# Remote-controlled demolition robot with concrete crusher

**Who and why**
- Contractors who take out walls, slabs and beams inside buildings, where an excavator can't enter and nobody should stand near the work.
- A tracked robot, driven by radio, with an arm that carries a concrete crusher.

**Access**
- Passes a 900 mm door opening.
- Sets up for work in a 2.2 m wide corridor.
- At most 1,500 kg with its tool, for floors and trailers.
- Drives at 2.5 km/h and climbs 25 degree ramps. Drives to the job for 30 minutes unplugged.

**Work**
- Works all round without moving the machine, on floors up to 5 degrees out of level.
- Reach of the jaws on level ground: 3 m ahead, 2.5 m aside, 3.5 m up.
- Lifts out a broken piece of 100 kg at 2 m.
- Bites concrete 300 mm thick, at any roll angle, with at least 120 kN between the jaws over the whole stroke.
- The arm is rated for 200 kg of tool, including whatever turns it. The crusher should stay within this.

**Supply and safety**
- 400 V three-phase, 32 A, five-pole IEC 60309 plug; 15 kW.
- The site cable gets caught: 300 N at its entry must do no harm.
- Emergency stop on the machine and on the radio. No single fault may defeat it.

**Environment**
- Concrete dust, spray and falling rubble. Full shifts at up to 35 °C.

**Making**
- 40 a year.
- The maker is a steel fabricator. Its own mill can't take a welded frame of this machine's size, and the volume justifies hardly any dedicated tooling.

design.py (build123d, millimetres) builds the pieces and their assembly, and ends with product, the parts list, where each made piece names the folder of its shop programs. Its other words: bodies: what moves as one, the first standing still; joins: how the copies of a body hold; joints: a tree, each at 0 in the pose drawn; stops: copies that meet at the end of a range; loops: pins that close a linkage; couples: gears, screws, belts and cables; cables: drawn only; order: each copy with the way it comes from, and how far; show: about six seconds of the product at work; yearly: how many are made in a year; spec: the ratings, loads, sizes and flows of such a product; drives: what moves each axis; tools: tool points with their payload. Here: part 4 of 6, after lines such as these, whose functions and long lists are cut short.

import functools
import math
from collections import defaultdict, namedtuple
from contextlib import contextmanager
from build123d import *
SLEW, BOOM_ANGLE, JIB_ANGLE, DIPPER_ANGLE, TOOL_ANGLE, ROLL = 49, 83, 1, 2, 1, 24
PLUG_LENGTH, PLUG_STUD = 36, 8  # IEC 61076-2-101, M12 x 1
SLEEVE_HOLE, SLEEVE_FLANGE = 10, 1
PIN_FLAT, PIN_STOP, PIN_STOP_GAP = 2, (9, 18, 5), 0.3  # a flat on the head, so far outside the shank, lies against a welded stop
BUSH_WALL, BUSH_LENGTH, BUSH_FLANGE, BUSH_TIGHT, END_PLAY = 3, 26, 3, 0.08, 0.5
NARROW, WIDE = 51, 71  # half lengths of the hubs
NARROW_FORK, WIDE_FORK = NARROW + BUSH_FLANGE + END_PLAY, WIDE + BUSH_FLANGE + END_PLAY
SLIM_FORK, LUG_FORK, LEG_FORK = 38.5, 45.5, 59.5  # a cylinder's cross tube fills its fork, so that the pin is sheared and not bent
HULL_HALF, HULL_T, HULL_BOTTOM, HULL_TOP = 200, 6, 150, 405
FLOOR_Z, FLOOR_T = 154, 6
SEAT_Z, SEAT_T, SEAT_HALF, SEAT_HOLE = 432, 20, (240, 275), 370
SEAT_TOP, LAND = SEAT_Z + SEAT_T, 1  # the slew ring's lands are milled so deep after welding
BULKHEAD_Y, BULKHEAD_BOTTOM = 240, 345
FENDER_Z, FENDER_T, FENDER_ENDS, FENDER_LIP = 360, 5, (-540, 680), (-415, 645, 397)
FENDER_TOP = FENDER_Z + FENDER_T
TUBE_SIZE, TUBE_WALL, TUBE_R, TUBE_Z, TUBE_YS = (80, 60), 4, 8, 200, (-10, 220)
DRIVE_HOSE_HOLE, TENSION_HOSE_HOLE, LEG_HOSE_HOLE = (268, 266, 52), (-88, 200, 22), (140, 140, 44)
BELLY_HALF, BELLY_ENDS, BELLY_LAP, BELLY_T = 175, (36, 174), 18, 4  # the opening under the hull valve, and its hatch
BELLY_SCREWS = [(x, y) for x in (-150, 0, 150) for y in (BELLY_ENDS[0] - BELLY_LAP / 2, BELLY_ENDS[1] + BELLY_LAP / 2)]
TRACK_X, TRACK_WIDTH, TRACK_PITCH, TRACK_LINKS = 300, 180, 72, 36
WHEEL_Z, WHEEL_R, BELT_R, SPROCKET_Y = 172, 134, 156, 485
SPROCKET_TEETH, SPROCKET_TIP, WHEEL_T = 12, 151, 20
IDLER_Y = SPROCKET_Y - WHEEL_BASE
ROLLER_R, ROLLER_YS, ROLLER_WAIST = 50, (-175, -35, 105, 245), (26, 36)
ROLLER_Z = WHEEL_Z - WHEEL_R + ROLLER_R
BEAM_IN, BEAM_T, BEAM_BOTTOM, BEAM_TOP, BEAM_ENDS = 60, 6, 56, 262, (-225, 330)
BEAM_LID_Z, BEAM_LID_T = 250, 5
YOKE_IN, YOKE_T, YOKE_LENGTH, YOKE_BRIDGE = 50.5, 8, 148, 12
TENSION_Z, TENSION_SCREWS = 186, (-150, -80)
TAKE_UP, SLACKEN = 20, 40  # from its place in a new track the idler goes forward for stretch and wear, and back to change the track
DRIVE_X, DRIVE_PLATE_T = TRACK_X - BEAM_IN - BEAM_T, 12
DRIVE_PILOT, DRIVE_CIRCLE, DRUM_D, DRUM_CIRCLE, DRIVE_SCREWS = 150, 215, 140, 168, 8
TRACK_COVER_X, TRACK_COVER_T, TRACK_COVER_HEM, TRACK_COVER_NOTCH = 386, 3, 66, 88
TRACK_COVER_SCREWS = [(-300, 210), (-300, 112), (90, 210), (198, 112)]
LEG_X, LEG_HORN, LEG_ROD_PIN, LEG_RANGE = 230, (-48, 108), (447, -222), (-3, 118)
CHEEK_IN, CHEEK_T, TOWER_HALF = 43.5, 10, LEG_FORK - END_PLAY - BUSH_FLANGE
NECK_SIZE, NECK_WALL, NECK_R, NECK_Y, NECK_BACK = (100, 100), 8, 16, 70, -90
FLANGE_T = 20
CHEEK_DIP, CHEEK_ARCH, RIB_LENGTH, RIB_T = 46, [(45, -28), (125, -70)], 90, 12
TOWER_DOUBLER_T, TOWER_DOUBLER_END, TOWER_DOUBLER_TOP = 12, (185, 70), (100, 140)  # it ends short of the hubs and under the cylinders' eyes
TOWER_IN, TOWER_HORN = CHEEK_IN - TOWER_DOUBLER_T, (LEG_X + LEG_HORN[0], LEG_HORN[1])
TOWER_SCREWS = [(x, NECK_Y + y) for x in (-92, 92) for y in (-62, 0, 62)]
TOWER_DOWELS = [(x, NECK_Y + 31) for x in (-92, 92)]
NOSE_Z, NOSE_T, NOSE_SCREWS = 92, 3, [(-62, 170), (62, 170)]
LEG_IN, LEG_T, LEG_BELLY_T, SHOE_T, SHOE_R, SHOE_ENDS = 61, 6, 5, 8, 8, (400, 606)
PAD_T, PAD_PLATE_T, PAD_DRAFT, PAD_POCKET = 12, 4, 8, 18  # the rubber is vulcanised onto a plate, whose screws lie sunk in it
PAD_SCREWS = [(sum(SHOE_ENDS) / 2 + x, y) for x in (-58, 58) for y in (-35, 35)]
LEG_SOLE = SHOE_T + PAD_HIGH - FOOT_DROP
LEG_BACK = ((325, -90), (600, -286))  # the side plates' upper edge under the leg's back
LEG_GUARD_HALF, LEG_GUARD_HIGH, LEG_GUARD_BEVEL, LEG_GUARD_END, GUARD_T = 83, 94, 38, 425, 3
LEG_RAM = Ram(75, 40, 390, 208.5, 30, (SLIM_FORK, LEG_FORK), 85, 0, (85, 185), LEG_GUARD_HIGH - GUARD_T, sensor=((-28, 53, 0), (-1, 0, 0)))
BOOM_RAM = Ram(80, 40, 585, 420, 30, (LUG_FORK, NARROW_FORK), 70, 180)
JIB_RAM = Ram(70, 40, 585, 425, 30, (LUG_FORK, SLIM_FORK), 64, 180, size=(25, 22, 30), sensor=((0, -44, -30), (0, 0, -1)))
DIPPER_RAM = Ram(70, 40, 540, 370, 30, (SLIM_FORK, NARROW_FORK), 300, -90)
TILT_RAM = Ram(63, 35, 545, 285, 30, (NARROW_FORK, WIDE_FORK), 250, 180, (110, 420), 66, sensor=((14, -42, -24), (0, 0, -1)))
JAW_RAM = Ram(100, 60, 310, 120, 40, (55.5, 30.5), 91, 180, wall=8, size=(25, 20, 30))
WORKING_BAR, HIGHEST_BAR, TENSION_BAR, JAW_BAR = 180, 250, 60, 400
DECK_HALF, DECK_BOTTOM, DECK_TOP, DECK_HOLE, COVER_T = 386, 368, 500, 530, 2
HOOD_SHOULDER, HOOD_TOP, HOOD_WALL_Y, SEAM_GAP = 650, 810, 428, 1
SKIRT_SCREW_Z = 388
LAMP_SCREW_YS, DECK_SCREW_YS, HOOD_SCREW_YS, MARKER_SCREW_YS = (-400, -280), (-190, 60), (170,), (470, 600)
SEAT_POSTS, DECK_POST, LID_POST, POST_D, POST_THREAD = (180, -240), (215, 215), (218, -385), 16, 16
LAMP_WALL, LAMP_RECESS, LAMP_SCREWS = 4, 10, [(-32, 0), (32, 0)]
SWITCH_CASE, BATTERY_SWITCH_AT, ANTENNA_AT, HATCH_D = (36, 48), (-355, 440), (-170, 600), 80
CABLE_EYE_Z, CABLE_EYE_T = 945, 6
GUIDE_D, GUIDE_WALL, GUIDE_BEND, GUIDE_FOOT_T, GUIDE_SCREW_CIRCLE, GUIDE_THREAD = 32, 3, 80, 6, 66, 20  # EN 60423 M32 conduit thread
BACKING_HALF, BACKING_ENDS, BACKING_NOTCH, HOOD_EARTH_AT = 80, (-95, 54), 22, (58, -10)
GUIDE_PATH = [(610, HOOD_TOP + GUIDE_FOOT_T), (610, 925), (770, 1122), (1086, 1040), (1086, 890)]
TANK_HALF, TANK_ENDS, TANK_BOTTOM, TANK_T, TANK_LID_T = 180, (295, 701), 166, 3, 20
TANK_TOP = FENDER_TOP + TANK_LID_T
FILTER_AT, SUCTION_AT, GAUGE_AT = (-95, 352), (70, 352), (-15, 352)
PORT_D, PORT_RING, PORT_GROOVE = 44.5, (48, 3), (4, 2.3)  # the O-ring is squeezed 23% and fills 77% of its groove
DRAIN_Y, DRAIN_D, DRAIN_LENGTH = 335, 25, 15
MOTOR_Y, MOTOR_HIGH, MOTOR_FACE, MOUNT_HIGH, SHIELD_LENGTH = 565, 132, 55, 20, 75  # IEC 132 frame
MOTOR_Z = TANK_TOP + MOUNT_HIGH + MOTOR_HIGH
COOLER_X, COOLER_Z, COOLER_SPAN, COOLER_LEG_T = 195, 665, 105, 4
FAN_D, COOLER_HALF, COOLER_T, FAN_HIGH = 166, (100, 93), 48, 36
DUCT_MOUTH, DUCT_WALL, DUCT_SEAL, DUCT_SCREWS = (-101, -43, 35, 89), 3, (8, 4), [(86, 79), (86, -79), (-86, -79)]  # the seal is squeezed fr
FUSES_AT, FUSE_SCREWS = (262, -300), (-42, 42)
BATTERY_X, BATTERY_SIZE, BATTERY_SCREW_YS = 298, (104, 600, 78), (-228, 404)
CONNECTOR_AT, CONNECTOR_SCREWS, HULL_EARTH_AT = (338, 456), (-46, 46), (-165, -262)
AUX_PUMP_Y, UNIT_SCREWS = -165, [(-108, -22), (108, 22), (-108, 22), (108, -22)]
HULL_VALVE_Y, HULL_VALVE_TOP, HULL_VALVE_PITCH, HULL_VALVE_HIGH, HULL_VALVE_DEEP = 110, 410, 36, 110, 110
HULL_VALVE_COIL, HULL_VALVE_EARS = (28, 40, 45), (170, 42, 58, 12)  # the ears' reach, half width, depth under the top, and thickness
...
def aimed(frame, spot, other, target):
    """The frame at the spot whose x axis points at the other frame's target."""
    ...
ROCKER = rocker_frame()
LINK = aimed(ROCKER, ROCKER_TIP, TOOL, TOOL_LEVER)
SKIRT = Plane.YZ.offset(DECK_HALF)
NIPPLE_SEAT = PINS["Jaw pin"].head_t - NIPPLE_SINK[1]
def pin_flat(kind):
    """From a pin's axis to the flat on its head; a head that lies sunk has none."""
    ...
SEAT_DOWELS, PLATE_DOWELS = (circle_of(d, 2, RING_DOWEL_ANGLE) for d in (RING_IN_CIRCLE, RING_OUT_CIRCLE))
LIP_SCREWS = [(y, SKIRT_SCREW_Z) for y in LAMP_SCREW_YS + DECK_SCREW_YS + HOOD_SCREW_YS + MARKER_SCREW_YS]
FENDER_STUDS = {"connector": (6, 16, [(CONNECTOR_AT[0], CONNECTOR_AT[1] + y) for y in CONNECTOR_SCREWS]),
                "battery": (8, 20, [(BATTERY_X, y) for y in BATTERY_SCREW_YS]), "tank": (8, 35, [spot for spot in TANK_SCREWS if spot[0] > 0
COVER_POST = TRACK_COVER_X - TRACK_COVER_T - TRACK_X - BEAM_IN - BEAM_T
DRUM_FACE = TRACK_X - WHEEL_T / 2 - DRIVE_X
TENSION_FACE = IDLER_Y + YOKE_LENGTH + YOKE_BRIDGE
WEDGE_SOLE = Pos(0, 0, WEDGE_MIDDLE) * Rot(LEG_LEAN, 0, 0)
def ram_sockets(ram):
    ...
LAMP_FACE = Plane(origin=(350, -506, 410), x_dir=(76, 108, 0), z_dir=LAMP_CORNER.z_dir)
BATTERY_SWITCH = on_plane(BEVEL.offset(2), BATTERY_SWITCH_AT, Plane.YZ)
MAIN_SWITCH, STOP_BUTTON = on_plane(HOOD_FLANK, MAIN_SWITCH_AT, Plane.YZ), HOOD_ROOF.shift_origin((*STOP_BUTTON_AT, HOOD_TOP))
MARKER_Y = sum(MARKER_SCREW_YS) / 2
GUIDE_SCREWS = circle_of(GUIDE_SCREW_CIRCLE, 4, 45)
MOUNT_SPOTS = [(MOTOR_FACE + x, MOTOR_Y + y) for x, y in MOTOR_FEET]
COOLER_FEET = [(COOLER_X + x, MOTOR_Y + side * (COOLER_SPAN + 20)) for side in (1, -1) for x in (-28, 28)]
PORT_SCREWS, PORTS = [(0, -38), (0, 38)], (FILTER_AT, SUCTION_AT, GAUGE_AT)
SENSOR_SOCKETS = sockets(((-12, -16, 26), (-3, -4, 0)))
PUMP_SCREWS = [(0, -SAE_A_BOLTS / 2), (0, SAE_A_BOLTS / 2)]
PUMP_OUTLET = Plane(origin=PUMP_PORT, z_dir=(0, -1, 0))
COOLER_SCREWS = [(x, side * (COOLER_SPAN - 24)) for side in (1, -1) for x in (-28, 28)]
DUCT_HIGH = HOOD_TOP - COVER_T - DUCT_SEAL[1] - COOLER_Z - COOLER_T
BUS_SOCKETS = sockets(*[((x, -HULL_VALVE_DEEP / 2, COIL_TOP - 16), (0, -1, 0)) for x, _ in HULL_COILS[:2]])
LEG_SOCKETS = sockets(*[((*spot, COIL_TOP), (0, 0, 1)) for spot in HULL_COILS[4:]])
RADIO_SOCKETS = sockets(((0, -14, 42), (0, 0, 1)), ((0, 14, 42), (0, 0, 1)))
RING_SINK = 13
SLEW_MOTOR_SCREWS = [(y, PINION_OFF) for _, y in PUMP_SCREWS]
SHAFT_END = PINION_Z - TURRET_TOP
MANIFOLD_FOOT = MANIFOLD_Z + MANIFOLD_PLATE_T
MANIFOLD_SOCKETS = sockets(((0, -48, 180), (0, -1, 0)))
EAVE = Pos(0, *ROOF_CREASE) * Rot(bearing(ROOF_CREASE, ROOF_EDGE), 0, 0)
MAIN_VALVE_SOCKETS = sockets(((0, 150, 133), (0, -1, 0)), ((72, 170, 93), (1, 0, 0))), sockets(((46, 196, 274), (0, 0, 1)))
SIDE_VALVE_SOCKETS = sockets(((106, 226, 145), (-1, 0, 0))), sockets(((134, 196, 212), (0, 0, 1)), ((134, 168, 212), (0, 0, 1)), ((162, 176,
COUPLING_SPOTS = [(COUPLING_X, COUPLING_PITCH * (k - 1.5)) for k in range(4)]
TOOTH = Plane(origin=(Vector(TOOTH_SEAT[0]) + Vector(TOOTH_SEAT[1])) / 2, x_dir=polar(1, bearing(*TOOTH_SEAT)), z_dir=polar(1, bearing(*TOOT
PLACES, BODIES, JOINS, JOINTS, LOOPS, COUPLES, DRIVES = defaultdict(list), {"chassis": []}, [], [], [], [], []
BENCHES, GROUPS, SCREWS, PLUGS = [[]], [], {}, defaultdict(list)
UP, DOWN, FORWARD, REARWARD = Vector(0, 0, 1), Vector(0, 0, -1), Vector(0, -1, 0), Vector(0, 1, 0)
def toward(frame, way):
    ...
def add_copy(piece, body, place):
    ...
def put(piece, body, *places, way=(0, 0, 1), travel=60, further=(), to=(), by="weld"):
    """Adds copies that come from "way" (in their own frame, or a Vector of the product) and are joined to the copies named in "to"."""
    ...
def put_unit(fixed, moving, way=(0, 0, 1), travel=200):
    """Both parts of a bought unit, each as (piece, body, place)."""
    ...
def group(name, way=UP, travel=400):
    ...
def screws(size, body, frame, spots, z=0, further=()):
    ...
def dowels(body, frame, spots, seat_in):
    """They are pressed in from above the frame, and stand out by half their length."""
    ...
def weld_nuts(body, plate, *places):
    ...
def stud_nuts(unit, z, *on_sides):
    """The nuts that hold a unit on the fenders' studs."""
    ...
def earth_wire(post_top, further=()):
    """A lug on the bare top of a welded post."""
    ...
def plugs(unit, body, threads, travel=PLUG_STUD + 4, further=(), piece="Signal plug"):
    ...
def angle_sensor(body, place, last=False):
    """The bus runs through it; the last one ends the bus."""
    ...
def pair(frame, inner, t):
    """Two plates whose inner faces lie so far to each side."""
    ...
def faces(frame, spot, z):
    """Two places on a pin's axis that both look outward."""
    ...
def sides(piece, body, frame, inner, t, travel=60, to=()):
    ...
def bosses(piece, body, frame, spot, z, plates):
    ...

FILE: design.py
def pin_stop(kind, body, frame, spot, boss, head_side=-1):
    head = faces(frame, spot, PINS[kind].half)[::head_side][0]
    piece = "Yellow pin stop" if body in ("chassis", "turret", "crusher") else "Pin stop"
    put(piece, body, head * Pos(pin_flat(kind) + PIN_STOP_GAP, 0), travel=20, to=[boss])


def pin_bosses(piece, kind, body, frame, spot, z, plates, head_side=-1):
    """The two bosses of a pin, and the stop for its head."""
    pin_stop(kind, body, frame, spot, bosses(piece, body, frame, spot, z, plates)[::head_side][0], head_side)


def hub(piece, body, frame, spot, half, plates):
    return put(piece, body, frame * Pos(*spot, -half), travel=2 * half + 20, to=plates)[0]


def bushes(d, body, frame, spot, half, *seats):
    for place, holder in zip(faces(frame, spot, half), seats * 2):
        put(f"Bush {d}", body, place, travel=BUSH_LENGTH + 10, to=[holder], by="press")


def pin_joint(kind, body, frame, spot, head_side=-1):
    size = PINS[kind]
    head, tip = faces(frame, spot, size.half)[::head_side]
    put(kind, body, head, travel=2 * size.half + 10)
    put({"Crusher pin": "Crusher cap", "Clevis pin": "Clevis cap", "Jaw pin": "Jaw cap"}.get(kind, "Small cap" if size.d == 30 else "Large cap"), body, tip, travel=20)
    screws(f"ISO10642 M{size.screw}x{20 if size.screw == 8 else 25}", body, tip, [(0, 0)], size.head_t)


def point(frame, *spot):
    return list((frame * Pos(*spot)).position)


def hinge(name, on, moves, frame, spot=(0, 0), **more):
    JOINTS.append({"name": name, "type": "hinge", "on": on, "moves": moves, "at": point(frame, *spot), "axis": list(frame.z_axis.direction), **more})


def drive(joint, by, rated, speed, reserve=HIGHEST_BAR / WORKING_BAR, **more):
    """Rated at the working pressure, peak at the highest."""
    DRIVES.append({"joint": joint, "by": by, "rated": round(rated), "peak": round(rated * reserve), "speed": speed, "brake": True, **more})


def thrust(ram, pulling=False, bar=WORKING_BAR):
    return bar / 10 * math.pi / 4 * (ram.bore**2 - pulling * ram.rod**2)


def lever_arm(ram_frame, joint_frame):
    """Metres from a joint's axis to a cylinder's line."""
    return abs(seen(ram_frame, joint_frame, (0, 0)).Y) / 1000


def cylinder(name, piece, ram, base, tip, way, travel=300, turned=Pos()):
    """A cylinder from the pin base to the pin tip, each as (body, frame, spot)."""
    frame = aimed(base[1], base[2], tip[1], tip[2])
    length = seen(frame, tip[1], tip[2]).X
    barrel_body, rod_body = f"{name} barrel", f"{name} rod"
    unit = put_unit((f"{piece} cylinder", barrel_body, frame * turned), (f"{piece} rod", rod_body, frame * Pos(length, 0)), toward(frame, way), travel)
    ends = [ram.closed - length, ram.closed + ram.stroke - length]
    hinge(f"{name} base", base[0], barrel_body, frame)
    JOINTS.append({"name": f"{name} stroke", "type": "slide", "on": barrel_body, "moves": rod_body, "at": point(frame, length, 0),
                   "axis": list(frame.x_axis.direction), "range": ends})
    LOOPS.append({"between": [rod_body, tip[0]], "at": point(frame, length, 0), "axis": list(frame.z_axis.direction)})
    return unit, frame


def level(z):
    return BODY * Pos(0, 0, z)


def lengthwise(x):
    return BODY * Plane.YZ.offset(x).location


def crosswise(y):
    return BODY * Plane.XZ.offset(-y).location


def on_side(side, plane):
    """A plane of the left side, or its counterpart on the right, whose x runs the other way."""
    x, z, origin = opposite([plane.origin, plane.z_dir, plane.x_dir])
    return BODY * (plane if side > 0 else Plane(origin=origin, x_dir=-x, z_dir=z)).location


SIDES = {"left": 1, "right": -1}
TOWERS = {"front": BODY * FRONT_TOWER, "rear": BODY * REAR_TOWER}

# Hull and track frames: one weldment, MAG fillet welds
floor = put("Hull floor", "chassis", level(FLOOR_Z))
put("Earth post", "chassis", level(FLOOR_Z + FLOOR_T) * Pos(*HULL_EARTH_AT), to=floor)
walls = sides("Hull side", "chassis", lengthwise(0), HULL_HALF - HULL_T, HULL_T, to=floor)
hull_ends = put("Hull end", "chassis", *[tower * Pos(0, 0, END_Z) for tower in TOWERS.values()], to=walls + floor)
for turn, wall in zip((0, 180), walls):
    put("Valve bracket", "chassis", level(HULL_VALVE_TOP - HULL_VALVE_EARS[2]) * Pos(0, HULL_VALVE_Y) * Rot(0, 0, turn), travel=120, to=[wall])
tubes = put("Cross tube", "chassis", *[lengthwise(0) * Pos(y, 0) for y in TUBE_YS], travel=700, to=walls)
put("Manifold plate", "chassis", level(MANIFOLD_Z), travel=250, to=tubes[:1])
bulkheads = put("Bulkhead", "chassis", crosswise(-BULKHEAD_Y), crosswise(BULKHEAD_Y + HULL_T), way=UP, travel=120, to=walls)
ring_seat = put("Ring seat", "chassis", level(SEAT_Z), to=walls + bulkheads)
put("Short post", "chassis", *[level(SEAT_TOP) * Pos(side * x, y) for side in (1, -1) for x, y in (SEAT_POSTS, DECK_POST)], to=ring_seat)
linings = [("Leg grommet", tower * Pos(side * LEG_HOSE_HOLE[0], LEG_HOSE_HOLE[1], END_Z) * OVER, plate)
           for tower, plate in zip(TOWERS.values(), hull_ends) for side in (1, -1)]
for (name, side), wall in zip(SIDES.items(), walls):
    out, beam = Vector(side, 0, 0), lengthwise(side * TRACK_X)
    inner_place, outer_place = pair(beam, BEAM_IN, BEAM_T)[::-side]
    inner = put("Beam side", "chassis", inner_place, way=out, travel=180, to=tubes)
    plate_place = pair(lengthwise(0), DRIVE_X - DRIVE_PLATE_T, DRIVE_PLATE_T)[side < 0] * Pos(SPROCKET_Y, WHEEL_Z)
    plate = put("Drive plate", "chassis", plate_place, way=REARWARD, travel=400, to=inner)
    put("Drive stay", "chassis", crosswise(SPROCKET_Y + 100) * (Pos(HULL_HALF, WHEEL_Z) if side > 0 else Pos(DRIVE_PLATE_T - DRIVE_X, WHEEL_Z)),
        way=DOWN, travel=200, to=plate + [wall])
    outer = put("Beam side", "chassis", outer_place, way=out, to=tubes)
    put("Beam lid", "chassis", level(BEAM_LID_Z) * Pos(side * TRACK_X, 0), to=inner + outer)
    cover_post = (Pos(0, 0, BEAM_IN + BEAM_T) if side > 0 else Pos(0, 0, -BEAM_IN - BEAM_T) * OVER)
    put("Cover post", "chassis", *[beam * Pos(*spot) * cover_post for spot in TRACK_COVER_SCREWS], to=outer)
    with group(f"{name} fender", out, 200):
        fender = put(f"{name.title()} fender", "chassis", BODY)
        put("Tall post", "chassis", level(FENDER_TOP) * Pos(side * LID_POST[0], LID_POST[1]), to=fender)
        weld_nuts("chassis", fender, *[on_side(side, SKIRT) * Pos(side * y, z, -COVER_T - FENDER_T) * OVER for y, z in LIP_SCREWS])
        for d, length, spots in FENDER_STUDS.values():
            put(f"Weld stud M{d}x{length}", "chassis", *[level(FENDER_TOP) * Pos(side * x, y) * OVER for x, y in spots], way=UP, to=fender)
    JOINS.append([*fender, wall, "weld"])
    for piece, (*spot, _), x, plate in (("Drive grommet", DRIVE_HOSE_HOLE, HULL_HALF - HULL_T, wall), ("Small grommet", TENSION_HOSE_HOLE, HULL_HALF - HULL_T, wall),
                                        ("Small grommet", TENSION_HOSE_HOLE, TRACK_X - BEAM_IN - BEAM_T, *inner)):
        linings.append((piece, lengthwise(side * x) * Pos(*spot) * (OVER if side > 0 else Pos()), plate))
for piece, place, plate in linings:
    put(piece, "chassis", place, travel=14, to=[plate], by="snap")
dowels("chassis", level(RING_Z), SEAT_DOWELS, ring_seat)

# Running gear
for name, side in SIDES.items():
    out, beam = Vector(side, 0, 0), lengthwise(side * TRACK_X)
    yoke, idler, wheel = f"{name} yoke", f"{name} idler", f"{name} sprocket"
    axle, push = beam * Pos(IDLER_Y, WHEEL_Z), BODY * Pos(side * TRACK_X, TENSION_FACE, TENSION_Z) * Rot(-90, 0, 0)
    with group(f"{name} idler set", FORWARD, 450):
        bridge = put("Yoke bridge", yoke, push * Pos(0, 0, -YOKE_BRIDGE))
        arms = sides("Yoke arm", yoke, axle, YOKE_IN, YOKE_T, to=bridge)
        for place, arm, outward in zip(pair(axle, YOKE_IN + YOKE_T, YOKE_T), arms, (1, -1)):
            put("Slide block", yoke, place, way=(0, 0, outward), to=[arm])
        tensioner = put_unit(("Tensioner", "chassis", push), ("Tensioner rod", yoke, push), travel=60)
        screws("ISO4762 M12x30", yoke, push * OVER, [(0, 0)], YOKE_BRIDGE)
        idler_disc = put_unit(("Idler pin", yoke, axle), ("Idler", idler, axle), FORWARD, 250)[1:]
        for axle_end in faces(axle, (0, 0), YOKE_IN + 2 * YOKE_T):
            screws("ISO4762 M12x30", yoke, axle_end, [(0, 0)])
    screws("ISO4762 M10x20", "chassis", level(BEAM_LID_Z + BEAM_LID_T), [(side * TRACK_X, y) for y in TENSION_SCREWS])
    JOINTS.append({"name": f"{name} tension", "type": "slide", "on": "chassis", "moves": yoke, "at": point(axle, 0, 0), "axis": [0, 1, 0], "range": [-TAKE_UP, SLACKEN]})
    drive(f"{name} tension", tensioner, TENSION_BAR / 10 * math.pi * 20**2, 10)
    hinge(idler, yoke, idler, axle)
    for k, y in enumerate(ROLLER_YS, 1):
        roller, place = f"{name} roller {k}", beam * Pos(y, ROLLER_Z)
        put_unit(("Roller pin", "chassis", place), ("Roller", roller, place), DOWN, 120)
        for axle_end in faces(place, (0, 0), BEAM_IN + BEAM_T):
            put("Small cap", "chassis", axle_end, travel=20)
            screws("ISO10642 M8x20", "chassis", axle_end, [(0, 0)], PINS["Cylinder pin"].head_t)
        hinge(roller, "chassis", roller, beam, (y, ROLLER_Z))
    mount = lengthwise(side * DRIVE_X) * Pos(SPROCKET_Y, WHEEL_Z) * (Pos() if side > 0 else FLIP)
    motor = put_unit(("Travel drive", "chassis", mount), ("Travel drum", wheel, mount))
    screws("ISO4762 M10x25", "chassis", mount, circle_of(DRIVE_CIRCLE, DRIVE_SCREWS, 22.5), 12)
    sprocket = put("Sprocket", wheel, mount * Pos(0, 0, DRUM_FACE), travel=120)
    screws("ISO4762 M10x30", wheel, mount, circle_of(DRUM_CIRCLE, DRIVE_SCREWS), DRUM_FACE + WHEEL_T)
    track = add_copy("Track", "chassis", beam * Pos(SPROCKET_Y, WHEEL_Z))
    BENCHES[-1].append({"put": [track], "in_place": "wound"})  # it is endless: it goes on with the sprocket in it, over the drawn-back idler
    hinge(f"{name} track", "chassis", wheel, beam, (SPROCKET_Y, WHEEL_Z))
    drive(f"{name} track", motor, 900, 347)
    COUPLES.append({"follows": idler, "drive": f"{name} track", "between": idler_disc + sprocket, "belt": track})
    put(f"{name.title()} track cover", "chassis", BODY, way=out)
    screws("ISO7380 M6x12", "chassis", on_side(side, Plane.YZ.offset(TRACK_COVER_X)), [(side * y, z) for y, z in TRACK_COVER_SCREWS])

# Towers and legs
LEG_BARRELS = {}
for (end, tower), facing in zip(TOWERS.items(), (1, -1)):
    legs = {f"{end} {name} leg": (tower * (Pos() if side == facing else FLIP) * Pos(LEG_X, 0), side * facing) for name, side in SIDES.items()}
    with group(f"{end} tower", tower.z_axis.direction, 100):
        flange = put("Tower flange", "chassis", tower * Pos(0, 0, NECK_BACK - FLANGE_T))
        neck = put("Tower neck", "chassis", tower * Pos(0, 0, NECK_BACK), to=flange)
        cheeks, doublers = [], []
        for name, k in (("inner", 1), ("outer", 0)):
            with group(f"{end} {name} cheek", tower.z_axis.direction, 140):
                cheeks = put("Tower cheek", "chassis", pair(tower, CHEEK_IN, CHEEK_T)[k], to=neck) + cheeks
                doublers += put("Tower doubler", "chassis", pair(tower, TOWER_IN, TOWER_DOUBLER_T)[k], way=(0, 0, 1 if k else -1), to=cheeks[:1] + neck)
        put("Tower belly", "chassis", tower, way=(0, -1, 0), travel=100, to=doublers)
        put("Tower rib", "chassis", *[tower * turn * Pos(NECK_SIZE[0] / 2, CHEEK_DIP) * Rot(90, 0, 0) for turn in (Pos(), FLIP)], way=(0, 0, -1), travel=160, to=doublers + neck)
        put("Nose post", "chassis", *[tower * Pos(*spot, CHEEK_IN + CHEEK_T) for spot in NOSE_SCREWS], to=cheeks[:1])
        hubs = {}
        for leg, (frame, outward) in legs.items():
            pin_bosses("Horn boss", "Horn pin", "chassis", frame, LEG_HORN, SLIM_FORK, cheeks[::outward], outward)
            hubs[leg] = bosses("Tower hub", "chassis", frame, (0, 0), TOWER_HALF - BUSH_LENGTH, cheeks[::outward])
        dowels("chassis", tower * Pos(0, 0, NECK_BACK - FLANGE_T) * FLIP, TOWER_DOWELS, flange)
        for leg, (frame, outward) in legs.items():
            bushes(30, "chassis", frame, (0, 0), TOWER_HALF, *hubs[leg])
            with group(leg, toward(aimed(frame, LEG_HORN, frame, LEG_ROD_PIN), (1, 0, 0)), 300):
                belly = put("Leg belly", leg, frame)
                plates = sides("Leg side", leg, frame, LEG_IN, LEG_T, to=belly)
                put("Leg toe", leg, frame * Pos(LEG_BACK[1][0] - 11, 0) * Rot(0, 90, 0), to=plates)
                sole = frame * Pos(0, LEG_SOLE) * Rot(90, 0, 0) * (Pos() if outward > 0 else Pos(sum(SHOE_ENDS), 0) * Rot(0, 0, 180))
                shoe = put("Wedge shoe" if end == "front" else "Shoe", leg, sole, to=plates)
                for spot in ((0, 0), LEG_ROD_PIN):
                    pin_bosses("Leg boss", "Cylinder pin", leg, frame, spot, LEG_FORK, plates, outward)
                put("Leg back", leg, aimed(frame, LEG_BACK[0], frame, LEG_BACK[1]), way=(0, 1, 0), to=plates)
                foot = sole * (WEDGE_SOLE if end == "front" else Pos(0, 0, SHOE_T))
                put("Foot rim", leg, foot, to=shoe)
                with group(f"{leg} pad", toward(foot, (0, 0, 1)), 40):
                    put("Foot pad", leg, foot, to=put("Pad plate", leg, foot), by="overmould")
                screws("ISO7380 M8x12", leg, foot, PAD_SCREWS, PAD_PLATE_T)
                unit, LEG_BARRELS[leg] = cylinder(leg, "Leg", LEG_RAM, ("chassis", frame, LEG_HORN), (leg, frame, LEG_ROD_PIN), (-1, 0, 0), 650)
                pin_joint("Cylinder pin", leg, frame, LEG_ROD_PIN, outward)
            pin_joint("Cylinder pin", leg, frame, (0, 0), outward)
            pin_joint("Horn pin", "chassis", frame, LEG_HORN, outward)
            plugs("Leg cylinder", f"{leg} barrel", ram_sockets(LEG_RAM))
            put("Leg guard" if outward > 0 else "Mirrored leg guard", f"{leg} barrel", LEG_BARRELS[leg], way=(0, 1, 0), travel=200)
            screws("ISO7380 M8x16", f"{leg} barrel", LEG_BARRELS[leg] * Rot(-90, 0, 0), [(x, 0) for x in LEG_RAM.posts], LEG_GUARD_HIGH)
            hinge(leg, "chassis", leg, frame, range=list(LEG_RANGE))
            drive(leg, unit, thrust(LEG_RAM) * lever_arm(LEG_BARRELS[leg], frame), 30)
        put("Nose", "chassis", tower, travel=140)
        screws("ISO7380 M6x12", "chassis", tower, NOSE_SCREWS, NOSE_Z)
    screws("ISO4762 M16x35", "chassis", tower * Pos(0, 0, END_Z) * FLIP, TOWER_SCREWS, further=[REARWARD * facing * 60, UP * 300])

# Hydraulics and electrics in the hull
FLOOR = level(FLOOR_Z + FLOOR_T)
angle_sensor("chassis", FLOOR * Pos(*HULL_SENSOR_AT) * Rot(0, 0, 180), last=True)
put("Battery pump", "chassis", FLOOR * Pos(0, AUX_PUMP_Y), travel=85, further=[FORWARD * AUX_PUMP_Y, UP * 300])
screws("ISO7380 M8x16", "chassis", FLOOR * Pos(0, AUX_PUMP_Y) * OVER, UNIT_SCREWS, FLOOR_T)
put_unit(("Manifold", "chassis", level(MANIFOLD_FOOT)), ("Manifold spindle", "turret", TURRET * Pos(0, 0, MANIFOLD_FOOT)), travel=300)
screws("ISO4762 M8x20", "chassis", level(MANIFOLD_FOOT), MANIFOLD_FEET, 12)
plugs("Manifold", "chassis", MANIFOLD_SOCKETS, PLUG_STUD + 12, [UP * 300], "Bus plug")
HULL_VALVE = level(HULL_VALVE_TOP) * Pos(0, HULL_VALVE_Y) * FLIP
put("Hull valve", "chassis", HULL_VALVE, travel=280)
screws("ISO4762 M8x25", "chassis", HULL_VALVE, HULL_VALVE_SCREWS, sum(HULL_VALVE_EARS[2:]), [DOWN * 180])
plugs("Hull valve", "chassis", BUS_SOCKETS, piece="Bus plug")
plugs("Hull valve", "chassis", LEG_SOCKETS)
put("Belly hatch", "chassis", level(FLOOR_Z - BELLY_T), way=DOWN)
screws("ISO7380 M6x12", "chassis", level(FLOOR_Z) * FLIP, BELLY_SCREWS, BELLY_T)
BOX = FLOOR * Pos(0, BOX_Y)
GEAR = BOX * Pos(0, 0, BOX_PLATE_Z + BOX_PLATE_T)
BOARD = GEAR * Pos(*BOARD_AT, STANDOFF)
HULL_EARTH = FLOOR * Pos(*HULL_EARTH_AT, COVER_POST)
earth_wire(HULL_EARTH, [FORWARD * 100, UP * 300])
put("Electric box", "chassis", BOX, travel=300)
screws("ISO4762 M6x10", "chassis", BOX, BOX_FEET, 4)
with group("switchgear", UP, 300):
    put("Gear plate", "chassis", BOX * Pos(0, 0, BOX_PLATE_Z))
    rail = put("DIN rail", "chassis", GEAR * Pos(0, RAIL_Y))
    for name, (x, _, _) in SWITCHGEAR.items():
        put(name, "chassis", GEAR * Pos(x, RAIL_Y), way=(1, 0, 0), travel=260, to=rail, by="clamp")  # it slides on from the rail's end
    screws("ISO4762 M4x6", "chassis", GEAR, [(x, RAIL_Y) for x in RAIL_SCREWS], 1)
    put("Radio receiver", "chassis", GEAR * Pos(*RADIO_AT))
    screws("ISO4762 M4x8", "chassis", GEAR * Pos(*RADIO_AT), [(0, -RADIO_SCREWS), (0, RADIO_SCREWS)], 3)
    put("Board spacer", "chassis", *[BOARD * Pos(*spot, -STANDOFF) for spot in BOARD_HOLES], travel=20)
    put("Control board", "chassis", BOARD)
    screws("ISO4762 M3x6", "chassis", BOARD, BOARD_HOLES, BOARD_T)
screws("ISO4762 M6x10", "chassis", GEAR, BOX_PLATE_SCREWS)
plugs("Radio receiver", "chassis", RADIO_SOCKETS)
put("Box lid", "chassis", BOX * Pos(0, 0, BOX_SIZE[2]))
screws("ISO7380 M6x12", "chassis", BOX, BOX_LID_SCREWS, BOX_SIZE[2] + 3)
put("Charger", "chassis", BOX * Pos(0, 0, CHARGER_Z), travel=100)
screws("ISO7380 M6x12", "chassis", BOX, CHARGER_SCREWS, CHARGER_Z + 3)
for side in SIDES.values():
    put("Battery", "chassis", level(FENDER_TOP) * Pos(side * BATTERY_X, sum(BATTERY_SCREW_YS) / 2) * Rot(0, 0, 90), travel=150)
    stud_nuts("battery", 6, side)
    put("Hood connector", "chassis", level(FENDER_TOP) * Pos(side * CONNECTOR_AT[0], CONNECTOR_AT[1]), travel=100)
    stud_nuts("connector", 6, side)
FUSES = level(FENDER_TOP) * Pos(-FUSES_AT[0], FUSES_AT[1])
put("Fuse box", "chassis", FUSES)
screws("ISO4762 M4x8", "chassis", FUSES, [(0, y) for y in FUSE_SCREWS], 3)

# Power pack on its tank
LID = level(TANK_TOP)
MOTOR = BODY * Pos(MOTOR_FACE, MOTOR_Y, MOTOR_Z)
PUMP = MOTOR * Pos(SHIELD_LENGTH, 0)
ALONG_X = Plane.YZ.location
with group("tank", UP, 300):
    shell = put("Tank shell", "chassis", crosswise(TANK_ENDS[1]))
    tank_ends = put("Tank end", "chassis", crosswise(TANK_ENDS[0] + 2 * TANK_T + 2), crosswise(TANK_ENDS[1] - TANK_T - 2), way=UP, travel=220, to=shell)
    drain = level(TANK_BOTTOM - 1) * Pos(0, DRAIN_Y) * OVER
    put("Drain boss", "chassis", drain * Pos(0, 0, -DRAIN_LENGTH), to=shell)
    put("Tank lid", "chassis", level(FENDER_TOP), to=shell + tank_ends)
    put("Drain plug", "chassis", drain, travel=20)
stud_nuts("tank", TANK_LID_T, *SIDES.values())
put("Port ring", "chassis", *[LID * Pos(*spot, PORT_GROOVE[1] / 2) for spot in PORTS])
for piece, spot in (("Return filter", FILTER_AT), ("Suction strainer", SUCTION_AT), ("Oil sensor", GAUGE_AT)):
    put(piece, "chassis", LID * Pos(*spot), travel=220)
    screws("ISO4762 M6x16", "chassis", LID * Pos(*spot), PORT_SCREWS, 8)
plugs("Oil sensor", "chassis", SENSOR_SOCKETS)
put("Rubber mount", "chassis", *[LID * Pos(*spot) for spot in MOUNT_SPOTS])
with group("motor and pump", UP, 200):
    main_motor = put_unit(("Motor", "chassis", MOTOR), ("Motor rotor", "pump shaft", MOTOR))
    put_unit(("Pump", "chassis", PUMP), ("Pump rotor", "pump shaft", PUMP), (1, 0, 0), 60)
    screws("ISO4762 M10x25", "chassis", PUMP * ALONG_X, PUMP_SCREWS, 12)
    put("Check valve", "chassis", PUMP * PUMP_OUTLET.location, travel=20)
for way, spots in ((FORWARD, MOUNT_SPOTS[::2]), (REARWARD, MOUNT_SPOTS[1::2])):
    screws("ISO4762 M10x25", "chassis", LID, spots, MOUNT_HIGH + 12, [way * 30, UP * 300])
hinge("pump shaft", "chassis", "pump shaft", MOTOR * ALONG_X)
DRIVES.append({"joint": "pump shaft", "by": main_motor, "rated": 49, "peak": 120, "speed": 2900 * 6, "brake": False})
COOLER = level(COOLER_Z) * Pos(COOLER_X, MOTOR_Y)
with group("cooler", UP, 300):
    put("Oil cooler", "chassis", COOLER)
    for side in SIDES.values():
        put("Cooler leg", "chassis", LID * Pos(COOLER_X, MOTOR_Y + side * COOLER_SPAN) * Rot(0, 0, 90 * side) * Rot(90, 0, 0), way=DOWN)
    screws("ISO4762 M8x16", "chassis", COOLER * OVER, COOLER_SCREWS, COOLER_LEG_T)
    DUCT = COOLER * Pos(0, 0, COOLER_T)
    duct = put("Cooler duct", "chassis", DUCT)
    put("Screw sleeve", "chassis", *[DUCT * Pos(*spot, LAMP_WALL) for spot in DUCT_SCREWS], travel=10)
    screws("ISO7380 M6x16", "chassis", DUCT, DUCT_SCREWS, LAMP_WALL + SLEEVE_FLANGE)
    put("Duct seal", "chassis", DUCT * Pos(0, 0, DUCT_HIGH), to=duct, by="glue")
screws("ISO4762 M8x12", "chassis", LID, COOLER_FEET, COOLER_LEG_T)

# Slew ring and covers
put_unit(("Toothed ring", "chassis", level(RING_Z)), ("Outer ring", "turret", TURRET * Pos(0, 0, RING_Z)))
screws("ISO4762 M12x50", "chassis", level(RING_Z), circle_of(RING_IN_CIRCLE, RING_SCREWS), RING_HIGH - RING_SINK)
for turn in (0, 180):
    put("Cable duct", "chassis", level(SEAT_TOP) * Rot(0, 0, turn), travel=80)
    screws("ISO7380 M6x12", "chassis", PLACES["Cable duct"][-1], CABLE_DUCT_SCREWS, COVER_T)
GUIDE, ANTENNA = level(HOOD_TOP) * Pos(0, GUIDE_PATH[0][0]), level(HOOD_TOP) * Pos(*ANTENNA_AT)
ISOLATOR = on_side(-1, BATTERY_SWITCH) * Rot(0, 0, 90)


def panel_switch(piece, contacts, place, wall):
    stem = put(piece, "chassis", place)
    put("Panel nut", "chassis", place * Pos(0, 0, -wall) * OVER)
    put(contacts, "chassis", place, way=(0, 0, -1), to=stem, by="clamp")  # it latches on the stem


with group("hood", UP, 500):
    top = put("Hood top", "chassis", BODY)
    under_roof = GUIDE * Pos(0, 0, -COVER_T - GUIDE_FOOT_T)
    backing = put("Guide backing", "chassis", under_roof, way=DOWN, to=top)
    HOOD_EARTH = under_roof * Pos(*HOOD_EARTH_AT, -COVER_POST) * Rot(0, 0, 90) * OVER
    put("Earth post", "chassis", HOOD_EARTH * Pos(0, 0, -COVER_POST), to=backing)
    flanks = [put(f"{name.title()} hood side", "chassis", BODY, way=Vector(side, 0, 0), to=top)[0] for name, side in SIDES.items()]
    put("Hood back", "chassis", BODY, way=REARWARD, to=top + flanks)
    put("Hood wall", "chassis", BODY, way=FORWARD, to=top + flanks)
    put("Guide grommet", "chassis", under_roof * OVER, travel=14, to=backing, by="snap")
    earth_wire(HOOD_EARTH)
    panel_switch("Main switch", "Switch block", BODY * MAIN_SWITCH.location, COVER_T)
    panel_switch("Stop button", "Button block", BODY * STOP_BUTTON.location, COVER_T)
    put("Antenna", "chassis", ANTENNA)
    put("Panel nut", "chassis", ANTENNA * Pos(0, 0, -COVER_T) * OVER)

for name, side in SIDES.items():
    skirt = on_side(side, SKIRT)
    put("Marker lamp", "chassis", skirt * Pos(side * MARKER_Y, SKIRT_SCREW_Z))
    screws("ISO7380 M6x16", "chassis", skirt, [(side * y, SKIRT_SCREW_Z) for y in MARKER_SCREW_YS], 4)
    screws("ISO7380 M6x12", "chassis", skirt, [(side * y, SKIRT_SCREW_Z) for y in HOOD_SCREW_YS])
with group("cable guide", UP, 100):
    guide = put("Cable guide", "chassis", lengthwise(0), way=UP)
    put("Guide foot", "chassis", GUIDE, way=DOWN, to=guide)
    put("Cable eye", "chassis", lengthwise(-CABLE_EYE_T / 2) * Pos(GUIDE_PATH[-1][0] - GUIDE_D / 2, CABLE_EYE_Z) * Rot(0, 0, 180), way=FORWARD, to=guide)
    put("Mains plug", "chassis", BODY * Pos(0, *GUIDE_PATH[-1]), way=DOWN)
screws("ISO4762 M6x16", "chassis", GUIDE, GUIDE_SCREWS, GUIDE_FOOT_T)
for name, side in SIDES.items():
    skirt, lamp = on_side(side, SKIRT), on_side(side, LAMP_FACE) * Pos(0, 0, -LAMP_RECESS)
    with group(f"{name} lamp", UP, 200):
        put(f"{name.title()} lamp housing", "chassis", BODY)
        put("Head lamp", "chassis", lamp, travel=20)
        put("Lamp screw", "chassis", *[lamp * Pos(*spot, 6) for spot in LAMP_SCREWS], travel=25)
        if side < 0:
            panel_switch("Main switch", "Isolator block", ISOLATOR, LAMP_WALL)
    spots = [(side * y, SKIRT_SCREW_Z) for y in LAMP_SCREW_YS]
    put("Screw sleeve", "chassis", *[skirt * Pos(*spot, LAMP_WALL - COVER_T) for spot in spots], travel=10)
    screws("ISO7380 M6x16", "chassis", skirt, spots, LAMP_WALL - COVER_T + SLEEVE_FLANGE)
    deck_panel = put(f"{name.title()} deck", "chassis", BODY, travel=200)
    screws("ISO7380 M6x12", "chassis", skirt, [(side * y, SKIRT_SCREW_Z) for y in DECK_SCREW_YS])
put("Filter hatch", "chassis", level(DECK_TOP) * Pos(*FILTER_AT), travel=14, to=deck_panel, by="snap")
put("Front lid", "chassis", BODY)
screws("ISO7380 M6x12", "chassis", level(DECK_TOP), [(side * x, y) for side in (1, -1) for x, y in (SEAT_POSTS, DECK_POST, LID_POST)])

# Turret
PLATE = TURRET * Pos(0, 0, TURRET_TOP)
SLEW_MOTOR = PLATE * Pos(0, PINION_OFF)
PINION = SLEW_MOTOR * Rot(0, 0, 90 - SLEW * RING_TEETH / PINION_TEETH)
with group("turret", UP, 200):
    plate = put("Turret plate", "turret", TURRET * Pos(0, 0, TURRET_Z))
    lugs = [put("Boom lug", "turret", place, way=UP, to=plate)[0] for place in pair(ARM, BOOM_LUG_IN, BOOM_LUG_T)]
    pin_bosses("Turret boss", "Main pin", "turret", ARM, BOOM_PIN, WIDE_FORK, lugs)
    for piece, spot in (("Rear lug", BOOM_RAM_PIN), ("Front lug", JIB_RAM_PIN)):
        lugs = [put(piece, "turret", place, way=UP, to=plate)[0] for place in pair(ARM, RAM_LUG_IN, LUG_T)]
        pin_bosses("Lug boss", "Cylinder pin", "turret", ARM, spot, LUG_FORK, lugs)
    dowels("turret", TURRET * Pos(0, 0, TURRET_Z + LAND) * OVER, [(x, -y) for x, y in PLATE_DOWELS], plate)
    slew_motor = put_unit(("Slew motor", "turret", SLEW_MOTOR), ("Slew shaft", "pinion", PINION))
    screws("ISO4762 M12x30", "turret", PLATE, SLEW_MOTOR_SCREWS, 14)
    pinion = put("Pinion", "pinion", PINION * Pos(0, 0, SHAFT_END), way=DOWN)
    put("Small cap", "pinion", PINION * Pos(0, 0, SHAFT_END) * OVER)
    screws("ISO10642 M8x20", "pinion", PINION * Pos(0, 0, SHAFT_END) * OVER, [(0, 0)], PINS["Cylinder pin"].head_t)
screws("ISO4762 M12x40", "turret", PLATE, circle_of(RING_OUT_CIRCLE, RING_SCREWS))
put("Manifold fork", "turret", PLATE)
screws("ISO4762 M8x20", "turret", PLATE, MANIFOLD_SCREWS, MANIFOLD_FORK_T)
put("Access plug", "turret", PLATE * Pos(*ACCESS_AT), travel=20)
put("Grease nipple", "turret", PLATE * Pos(*GEAR_NIPPLE_AT), travel=20)
hinge("slew", "chassis", "turret", TURRET)
hinge("pinion", "turret", "pinion", SLEW_MOTOR)
COUPLES.append({"follows": "pinion", "drive": "slew", "ratio": -RING_TEETH / PINION_TEETH, "between": pinion + ["Toothed ring-1"]})
drive("slew", slew_motor, 400 * RING_TEETH / PINION_TEETH, 36)


def link_box(name, frame, inner, t, stops=()):
    """Back, belly and stops welded between two side plates, and the pad for the inclinometer on the left one."""
    body = name.lower()
    first, second = pair(frame, inner, t)
    plates = put(f"{name} side", body, second)
    webs = put(f"{name} back", body, frame, travel=150, to=plates) + put(f"{name} belly", body, frame, travel=150, to=plates)
    webs += put(f"{name} stop", body, *stops, way=toward(frame, (0, 0, 1)), travel=150, to=plates)
    put("Sensor pad", body, faces(frame, LINK_SENSORS[body], inner + t)[1], to=plates)
    return put(f"{name} side", body, first, to=webs) + plates


def link_sensor(body):
    angle_sensor(body, PLACES["Sensor pad"][-1] * Pos(0, 0, SENSOR_PAD_T))


# Boom, jib and dipper
JIB_KEEL = bearing((0, 0), JIB_LEVER) + math.degrees(math.asin((JIB_ROOT_R - JIB_LEVER_R) / math.hypot(*JIB_LEVER)))
FOLD_STOP = BOOM * Pos(*JIB_PIN) * Rot(0, 0, JIB_RANGE[0] + JIB_KEEL) * Pos(FOLD_STOP_AT - STOP_LENGTH / 2, -JIB_ROOT_R) * Rot(90, 0, 0)
RAISE_STOP = BOOM * Pos(*JIB_PIN) * Rot(0, 0, JIB_RANGE[1] + JIB_SPUR[0]) * Pos(JIB_SPUR[1], 0) * Rot(-90, 0, 0)
with group("boom", toward(BOOM, (1, 0, 0)), 200):
    plates = link_box("Boom", BOOM, FORK_IN, FORK_T, (FOLD_STOP, RAISE_STOP))
    pin_bosses("Main boss", "Elbow pin", "boom", BOOM, JIB_PIN, NARROW_FORK, plates)
    pin_bosses("Eye boss", "Cylinder pin", "boom", BOOM, BOOM_HORN, NARROW_FORK, plates)
    bushes(40, "boom", BOOM, (0, 0), WIDE, hub("Wide hub", "boom", BOOM, (0, 0), WIDE, plates))
    link_sensor("boom")
pin_joint("Main pin", "turret", ARM, BOOM_PIN)
boom_ram, BOOM_BARREL = cylinder("boom", "Boom", BOOM_RAM, ("turret", ARM, BOOM_RAM_PIN), ("boom", BOOM, BOOM_HORN), (0, 1, 0), turned=OVER)
pin_joint("Cylinder pin", "turret", ARM, BOOM_RAM_PIN)
pin_joint("Cylinder pin", "boom", BOOM, BOOM_HORN)
with group("jib", toward(JIB, (1, 0, 0)), 200):
    plates = link_box("Jib", JIB, JIB_IN, FORK_T)
    bosses("Hose guard", "jib", JIB, (HOSE_GUARD_X, 0), JIB_IN + FORK_T, plates)
    bosses("Hose loop", "jib", JIB, HOSE_LOOP_AT, JIB_IN + FORK_T, plates)
    for spot in (JIB_LEVER, DIPPER_RAM_PIN):
        pin_bosses("Jib boss", "Horn pin", "jib", JIB, spot, SLIM_FORK, plates)
    for spot, holder in [(spot, hub("Narrow hub", "jib", JIB, spot, NARROW, plates)) for spot in ((0, 0), DIPPER_PIN)]:
        bushes(40, "jib", JIB, spot, NARROW, holder)
    link_sensor("jib")
pin_joint("Elbow pin", "boom", BOOM, JIB_PIN)
jib_ram, JIB_BARREL = cylinder("jib", "Jib", JIB_RAM, ("turret", ARM, JIB_RAM_PIN), ("jib", JIB, JIB_LEVER), (0, -1, 0), 120)
pin_joint("Cylinder pin", "turret", ARM, JIB_RAM_PIN)
pin_joint("Horn pin", "jib", JIB, JIB_LEVER)
plugs("Jib cylinder", "jib barrel", ram_sockets(JIB_RAM))
with group("dipper", toward(DIPPER, (1, 0, 0)), 200):
    plates = link_box("Dipper", DIPPER, FORK_IN, FORK_T)
    put("Dipper chin", "dipper", aimed(DIPPER, DIPPER_CHIN[0], DIPPER, DIPPER_CHIN[1]) * Rot(-90, 0, 0), way=(0, 0, -1), to=plates)
    HOSE_EYE = DIPPER * Pos(HOSE_EYE_X, 0) * Rot(0, -90, 0)
    hose_eye = put("Hose eye", "dipper", HOSE_EYE, way=(1, 0, 0), to=plates[:1])
    pin_bosses("Main boss", "Elbow pin", "dipper", DIPPER, (0, 0), NARROW_FORK, plates)
    for spot in (DIPPER_LEVER, TILT_RAM_PIN):
        pin_bosses("Eye boss", "Cylinder pin", "dipper", DIPPER, spot, NARROW_FORK, plates)
    holders = hub("Link hub", "dipper", DIPPER, ROCKER_PIN, WIDE, plates), hub("Wide hub", "dipper", DIPPER, TOOL_PIN, WIDE, plates)
    bushes(30, "dipper", DIPPER, ROCKER_PIN, WIDE, holders[0])
    bushes(40, "dipper", DIPPER, TOOL_PIN, WIDE, holders[1])
    put("Drive grommet", "dipper", HOSE_EYE * Pos(*HOSE_EYE_AT, HULL_T), travel=14, to=hose_eye, by="snap")
    link_sensor("dipper")
pin_joint("Elbow pin", "dipper", DIPPER, (0, 0))
dipper_ram, DIPPER_BARREL = cylinder("dipper", "Dipper", DIPPER_RAM, ("jib", JIB, DIPPER_RAM_PIN), ("dipper", DIPPER, DIPPER_LEVER), (0, -1, 0))
pin_joint("Horn pin", "jib", JIB, DIPPER_RAM_PIN)
pin_joint("Cylinder pin", "dipper", DIPPER, DIPPER_LEVER)
for name, on, frame, reach, now, unit, ram_frame, force, speed in (
        ("boom", "turret", BOOM, BOOM_RANGE, BOOM_ANGLE, boom_ram, BOOM_BARREL, thrust(BOOM_RAM, pulling=True), 20),
        ("jib", "boom", JIB, JIB_RANGE, JIB_ANGLE - BOOM_ANGLE, jib_ram, JIB_BARREL, thrust(JIB_RAM), 20),
        ("dipper", "jib", DIPPER, DIPPER_RANGE, DIPPER_ANGLE - JIB_ANGLE, dipper_ram, DIPPER_BARREL, thrust(DIPPER_RAM), 25)):
    hinge(name, on, name, frame, range=[angle - now for angle in reach], **({"after": {"boom": BOOM_FOR_JIB - BOOM_ANGLE}} if name == "jib" else {}))
    drive(name, unit, force * lever_arm(ram_frame, frame), speed, **({"with": "boom"} if name == "jib" else {}))

# Cages with the arm's valves and the work lamps
CAGES = {"left": TURRET, "right": TURRET * Rot(0, 0, 180)}
for name, cage in CAGES.items():
    with group(f"{name} cage", toward(cage, (0, 0, 1)), 450):
        tray = put("Cage tray", "turret", cage * Pos(0, 0, TURRET_TOP))
        wall = put("Cage wall", "turret", cage, to=tray)
        weld_nuts("turret", wall, *[cage * Pos(*spot, CAGE_TOP - CAGE_T) * OVER for spot in ROOF_SCREWS])
        hoop = put("Cage hoop", "turret", cage * Plane.XZ.offset(-HOOP_Y).location, way=UP, to=tray)
        put("Cage rail", "turret", cage * Pos(0, 0, CAGE_RAIL_Z), way=(0, 1, 0), travel=220, to=wall + hoop)
        put("Roof tab", "turret", *[cage * EAVE * Pos(*spot, -ROOF_T - ROOF_TAB_T) for spot in EAVE_SCREWS], to=hoop)
        if name == "right":
            put("Cage shield", "turret", cage * Plane.YZ.offset(-HOOP_X - GUARD_T / 2).location, way=(-1, 0, 0), travel=30, further=[UP * 400], to=tray + hoop)
    for piece in ("Side valve", "Pressure filter") if name == "left" else ("Main valve",):
        put(piece, "turret", cage * Pos(0, 0, CAGE_FOOT), travel=420)
    screws("ISO4762 M8x25", "turret", cage, VALVE_SCREWS, CAGE_FOOT + 10)
    bank, threads = ("Side valve", SIDE_VALVE_SOCKETS) if name == "left" else ("Main valve", MAIN_VALVE_SOCKETS)
    for piece, ports in zip(("Bus plug", "Signal plug"), threads):
        plugs(bank, "turret", ports, PLUG_STUD + PLUG_LENGTH + 2, [UP * 350], piece)
    with group(f"{name} roof", UP, 150):
        put("Cage roof", "turret", cage)
        lamp = TURRET * Pos(0, SIDES[name] * WORK_LAMP_Y, CAGE_TOP)
        put_unit(("Work lamp", "turret", lamp), ("Lamp lens", "turret", lamp * Pos(WORK_LAMP_X + 25, 0, -WORK_LAMP_DROP) * ALONG_X), DOWN, 60)
        screws("ISO7380 M6x16", "turret", lamp, WORK_LAMP_SCREWS, ROOF_T)
        put("Lock nut", "turret", *[lamp * Pos(*spot, -WORK_LAMP_FOOT_T) * OVER for spot in WORK_LAMP_SCREWS], travel=100)
    screws("ISO7380 M6x12", "turret", cage, ROOF_SCREWS, CAGE_TOP + ROOF_T)
    screws("ISO7380 M6x12", "turret", cage * EAVE, EAVE_SCREWS)

# Tilt linkage
tilt_ram, TILT_BARREL = cylinder("tilt", "Tilt", TILT_RAM, ("dipper", DIPPER, TILT_RAM_PIN), ("rocker", ROCKER, ROCKER_LEVER), (0, 1, 0))
pin_joint("Cylinder pin", "dipper", DIPPER, TILT_RAM_PIN)
plugs("Tilt cylinder", "tilt barrel", ram_sockets(TILT_RAM))
put("Tilt guard", "tilt barrel", TILT_BARREL, way=(0, 1, 0), travel=120)
screws("ISO7380 M8x16", "tilt barrel", TILT_BARREL * Rot(-90, 0, 0), [(x, 0) for x in TILT_RAM.posts], TILT_RAM.high + GUARD_T)
for k, place in enumerate(pair(ROCKER, EAR_IN, ROCKER_T)):
    with group(f"rocker {k + 1}", toward(ROCKER, (0, 0, 1 - 2 * k)), 100):
        rocker = put("Rocker", "rocker", place)
        for spot in ((0, 0), ROCKER_TIP, ROCKER_LEVER):
            boss = put("Short boss", "rocker", faces(ROCKER, spot, WIDE_FORK)[k], travel=90, to=rocker)
            if k:
                pin_stop("Link pin", "rocker", ROCKER, spot, *boss)
pin_joint("Link pin", "rocker", ROCKER, (0, 0))
pin_joint("Link pin", "rocker", ROCKER, ROCKER_LEVER)
with group("link", toward(LINK, (0, 1, 0)), 150):
    ends = [(0, 0), (LINK_LENGTH, 0)]
    holders = put("Link hub", "link", *[LINK * Pos(*spot, -WIDE) for spot in ends])
    sides("Link plate", "link", LINK, LINK_IN, EAR_T, to=holders)
    for spot, holder in zip(ends, holders):
        bushes(30, "link", LINK, spot, WIDE, holder)
pin_joint("Link pin", "rocker", ROCKER, ROCKER_TIP)

# Tool plate, rotator and crusher
TOOL_FACE = TOOL * Pos(TOOL_PLATE_X + TOOL_PLATE_T, TOOL_AXIS) * Rot(0, 90, 0)
CRUSHER_FACE = CRUSHER * Pos(CRUSHER_BACK, 0) * Rot(0, 90, 0)
BRIDGE = CRUSHER * Pos(BRIDGE_X, 0) * Rot(0, 90, 0)
HALVES = {"upper jaw": CRUSHER, "lower jaw": CRUSHER * OVER}
JAW_BARRELS = {}
with group("tool", toward(TOOL, (1, 0, 0)), 250):
    tool_plate = put("Tool plate", "tool", TOOL_FACE * Pos(0, 0, -TOOL_PLATE_T))
    ears = [put("Tool ear", "tool", place, way=(-1, 0, 0), to=tool_plate)[0] for place in pair(TOOL, EAR_IN, EAR_T)]
    pin_bosses("Main boss", "Main pin", "tool", TOOL, (0, 0), WIDE_FORK, ears)
    pin_bosses("Short boss", "Link pin", "tool", TOOL, TOOL_LEVER, WIDE_FORK, ears)
    dowels("tool", TOOL_FACE, TOOL_DOWELS, tool_plate)
    rotator = put_unit(("Rotator", "tool", TOOL_FACE), ("Rotator head", "crusher", CRUSHER_FACE * Pos(0, 0, -CRUSHER_BACK_T - ROTATOR_LENGTH)), travel=60)
    screws("ISO4762 M12x30", "tool", TOOL_FACE * OVER, TOOL_BOLTS, TOOL_PLATE_T)
    put("Hose coupling", "tool", *[TOOL_FACE * OVER * Pos(*spot) for spot in COUPLING_SPOTS], travel=30)
    with group("crusher housing", toward(CRUSHER, (1, 0, 0)), 60):
        back = put("Crusher back", "crusher", CRUSHER_FACE * Pos(0, 0, -CRUSHER_BACK_T))
        spine = put("Crusher spine", "crusher", CRUSHER * Plane.XZ.offset(-SPINE_T / 2).location, way=(1, 0, 0), to=back)
        cheeks = []
        for name, half in zip(("right cheek", "left cheek"), HALVES.values()):
            with group(name, toward(half, (0, 0, 1)), 80):
                cheek = put("Crusher cheek", "crusher", half)
                doubler = put("Crusher doubler", "crusher", half * Pos(0, 0, CRUSHER_FRONT_IN - DOUBLER_T), way=(0, 0, -1), to=cheek)
                spots = [(JAW_PIN[0], side * JAW_PIN[1]) for side in (1, -1)]
                jaw_bosses = put("Jaw boss", "crusher", *[half * Pos(*spot, JAW_FORK) for spot in spots], travel=90, to=cheek + doubler)
                if name == "left cheek":
                    for side, spot, boss in zip((1, -1), spots, jaw_bosses):
                        pin_stop("Jaw pin", "crusher", half * Pos(*spot) * Rot(0, 0, side * GREASE_ANGLE), (0, 0), boss, 1)
                heel = put("Crusher heel", "crusher", half * Pos(0, 0, CRUSHER_REAR_IN - HEEL_T), way=(0, 0, -1), to=cheek)
                put("Crusher boss", "crusher", *[half * Pos(JAW_RAM_PIN[0], side * JAW_RAM_PIN[1], JAW_RAM.forks[0]) for side in (1, -1)], travel=90, to=cheek + heel)
            JOINS.extend([plate, other, "weld"] for plate in cheek + heel for other in back + spine)
            cheeks += cheek
        put("Crusher bridge", "crusher", BRIDGE, way=(0, 1, 0), travel=400, to=cheeks + spine)
        put("Crusher roof", "crusher", *HALVES.values(), way=(0, 1, 0), to=cheeks)
        dowels("crusher", CRUSHER_FACE * Pos(0, 0, -CRUSHER_BACK_T) * OVER, ROTOR_DOWELS, back)
    screws("ISO4762 M16x40", "crusher", CRUSHER_FACE, ROTOR_SCREWS, further=[toward(CRUSHER, (500, 0, 0))])
    put("Intensifier", "crusher", BRIDGE, way=(0, 1, 0), travel=350)
    screws("ISO4762 M8x25", "crusher", BRIDGE, BOOSTER_SCREWS, CRUSHER_T)
    for (name, half), head_side in zip(HALVES.items(), (-1, 1)):
        jaw = half * Pos(*JAW_PIN)
        with group(name, toward(aimed(half, JAW_RAM_PIN, jaw, JAW_LEVER), (1, 0, 0)), 520):
            jaw_plate = put("Jaw", name, jaw)
            put("Jaw bush", name, *faces(jaw, (0, 0), JAW_HUB_HALF), travel=JAW_BUSH_LENGTH + 10, to=jaw_plate, by="press")
            put("Jaw seal", name, *faces(jaw, (0, 0), (JAW_HUB_HALF + JAW_FORK) / 2), travel=20)
            bushes(PINS["Clevis pin"].d, name, jaw, JAW_LEVER, JAW_LEVER_HALF, *jaw_plate)
            put("Tooth", name, jaw * TOOTH.location)
            screws("ISO4762 M12x30", name, jaw * TOOTH.location, [(x, 0) for x in TOOTH_SCREWS], TOOTH_SIZE[2] - TOOTH_SINK)
            unit, JAW_BARRELS[name] = cylinder(name, "Jaw", JAW_RAM, ("crusher", half, JAW_RAM_PIN), (name, jaw, JAW_LEVER), (-1, 0, 0), 100)
            pin_joint("Clevis pin", f"{name} rod", PLACES["Jaw rod"][-1], (0, 0))
        pin_joint("Crusher pin", "crusher", half, JAW_RAM_PIN, -head_side)
        pin_joint("Jaw pin", "crusher", jaw * Rot(0, 0, GREASE_ANGLE), (0, 0), head_side)
        put("Grease nipple", "crusher", PLACES["Jaw pin"][-1] * Pos(0, 0, NIPPLE_SEAT), travel=30)
        hinge(name, "crusher", name, jaw * OVER, range=[0, JAW_SWING])
        drive(name, unit, thrust(JAW_RAM, bar=JAW_BAR) * lever_arm(JAW_BARRELS[name], jaw), 17, reserve=1)
pin_joint("Main pin", "tool", TOOL, (0, 0))
pin_joint("Link pin", "tool", TOOL, TOOL_LEVER)
hinge("tilt", "dipper", "tool", TOOL, range=[angle - TOOL_ANGLE + DIPPER_ANGLE for angle in TILT_RANGE])
hinge("rocker", "dipper", "rocker", ROCKER)
hinge("link", "rocker", "link", LINK)
LOOPS.append({"between": ["link", "tool"], "at": point(TOOL, *TOOL_LEVER), "axis": list(TOOL.z_axis.direction)})
drive("tilt", tilt_ram, thrust(TILT_RAM, pulling=True) * lever_arm(TILT_BARREL, ROCKER) / lever_arm(LINK, ROCKER) * lever_arm(LINK, TOOL), 40)
hinge("rotator", "tool", "crusher", TOOL_FACE)
drive("rotator", rotator, 900, 60)

# ---------------------------------------------------------------- Hoses and cables
CABLES = []
RUBBER, SLEEVE, MAINS, SIGNAL, EARTH = "black rubber", "#d6c85a rubber", "orange rubber", "grey rubber", "#7fb030 plastic"
ALONE = (0, 0, 0)


def lay(d, finish, *stretches, count=1):
    """Lines side by side. A stretch is (body, frame, the step from one line to the next, point, point, ...)."""
    for k in range(count):
        stops = [(body, (frame * Pos(Vector(spot) + Vector(pitch) * (k - (count - 1) / 2))).position) for body, frame, pitch, *spots in stretches for spot in spots]
        chords = [(b - a).normalized() for (_, a), (_, b) in zip(stops, stops[1:])]
        ways = [(before + after).normalized() for before, after in zip(chords[:1] + chords, chords + chords[-1:])]
        CABLES.append({"d": d, "finish": finish, "through": [[body, list(spot), list(way)] for (body, spot), way in zip(stops, ways)]})


def in_hull(*spots, side=1, pitch=ALONE):
    return ("chassis", BODY, (side * pitch[0], *pitch[1:]), *[(side * x, y, z) for x, y, z in spots])


def on_turret(*spots, pitch=ALONE):
    return ("turret", TURRET, pitch, *spots)


def in_duct(x, d, side):
    """Forward along the floor of a cable duct."""
    return in_hull(*[(x, y * (CABLE_DUCT_SCREWS[1][1] + 20), SEAT_TOP + COVER_T + d / 2 + 3) for y in (1, 0.8, -0.8, -1)], side=side)


def at_tower(tower, out, pitch, *spots):
    return ("chassis", tower, *[(out * x, y, z) for x, y, z in (pitch, *spots)])


def on_leg(leg, out, pitch, *spots):
    return (f"{leg} barrel", LEG_BARRELS[leg], *[(x, y, out * z) for x, y, z in (pitch, *spots)])


def in_box(*spots):
    return ("chassis", BOX, ALONE, *spots)


def plug(unit, k=0, leaving=1):
    """The straight stretch behind one of a unit's plugs; leaving = -1 where the lead arrives there."""
    return (*PLUGS[unit][k], ALONE, *[(0, 0, PLUG_LENGTH + z) for z in (0, 6)][::leaving])


# Oil circuit, 52 L/min and 250 bar at most; the pump's limiter keeps to 15 kW
#   Tank, strainer, pump, check valve, hull valve (tracks, tensioners, legs), manifold and pressure filter; from this by a DN12 hose each to the main valve
#   (boom, jib, jaws, rotator) and the side valve (slew, dipper, tilt: 39 L/min, 5.1 m/s). The side valve returns by a DN16 hose (3.3 m/s) to the main valve's
#   outlet, and both through manifold, hull valve, cooler and return filter. The load signal runs from bank to bank to the pump. The pump's case and, by the
#   manifold's fourth passage, the turret's pilot and leak oil drain to the tank. The battery pump feeds the hull valve through a check valve of its own.
#   The jib's load-holding valve opens at 250 bar, so that its cylinder yields when the boom takes the jib onto a stop.
#   The jaws close on the pump's flow until they bite; the intensifier in the crusher then raises their cylinders to 400 bar.
#   A check valve in each jaw's cylinder holds the grip if a hose bursts; the opening line's pressure unlocks it.
SUCTION, PRESSURE, RETURN, WORK, PILOT = 32, 20, 22, 15, 8
VALVE_FRONT, VALVE_REAR, VALVE_FOOT = HULL_VALVE_Y - HULL_VALVE_DEEP / 2, HULL_VALVE_Y + HULL_VALVE_DEEP / 2, HULL_VALVE_TOP - HULL_VALVE_HIGH

# Oil: tank, pumps, valve, cooler, filter
lay(SUCTION, RUBBER, in_hull((80, 378, 426), (100, 432, 424), (128, 492, 428), (166, 546, 454), (192, 574, MOTOR_Z - 42)))
lay(PRESSURE, RUBBER, in_hull((272, 455, MOTOR_Z), (268, 422, 522), (248, 386, 488), (211, 346, 460), (169, 289, 418), (144, 259, 356), (135, 230, 334),
                              (126, VALVE_REAR, 322)))
lay(RETURN, RUBBER, in_hull((18, VALVE_REAR, 322), (21, 224, 336), (21, 251, 356), (19, 302, 424), (29, 361, 451), (70, 430, 481), (83, 455, 520), (69, 472, 600),
                            (61, 508, 647), (95, 556, 694)))
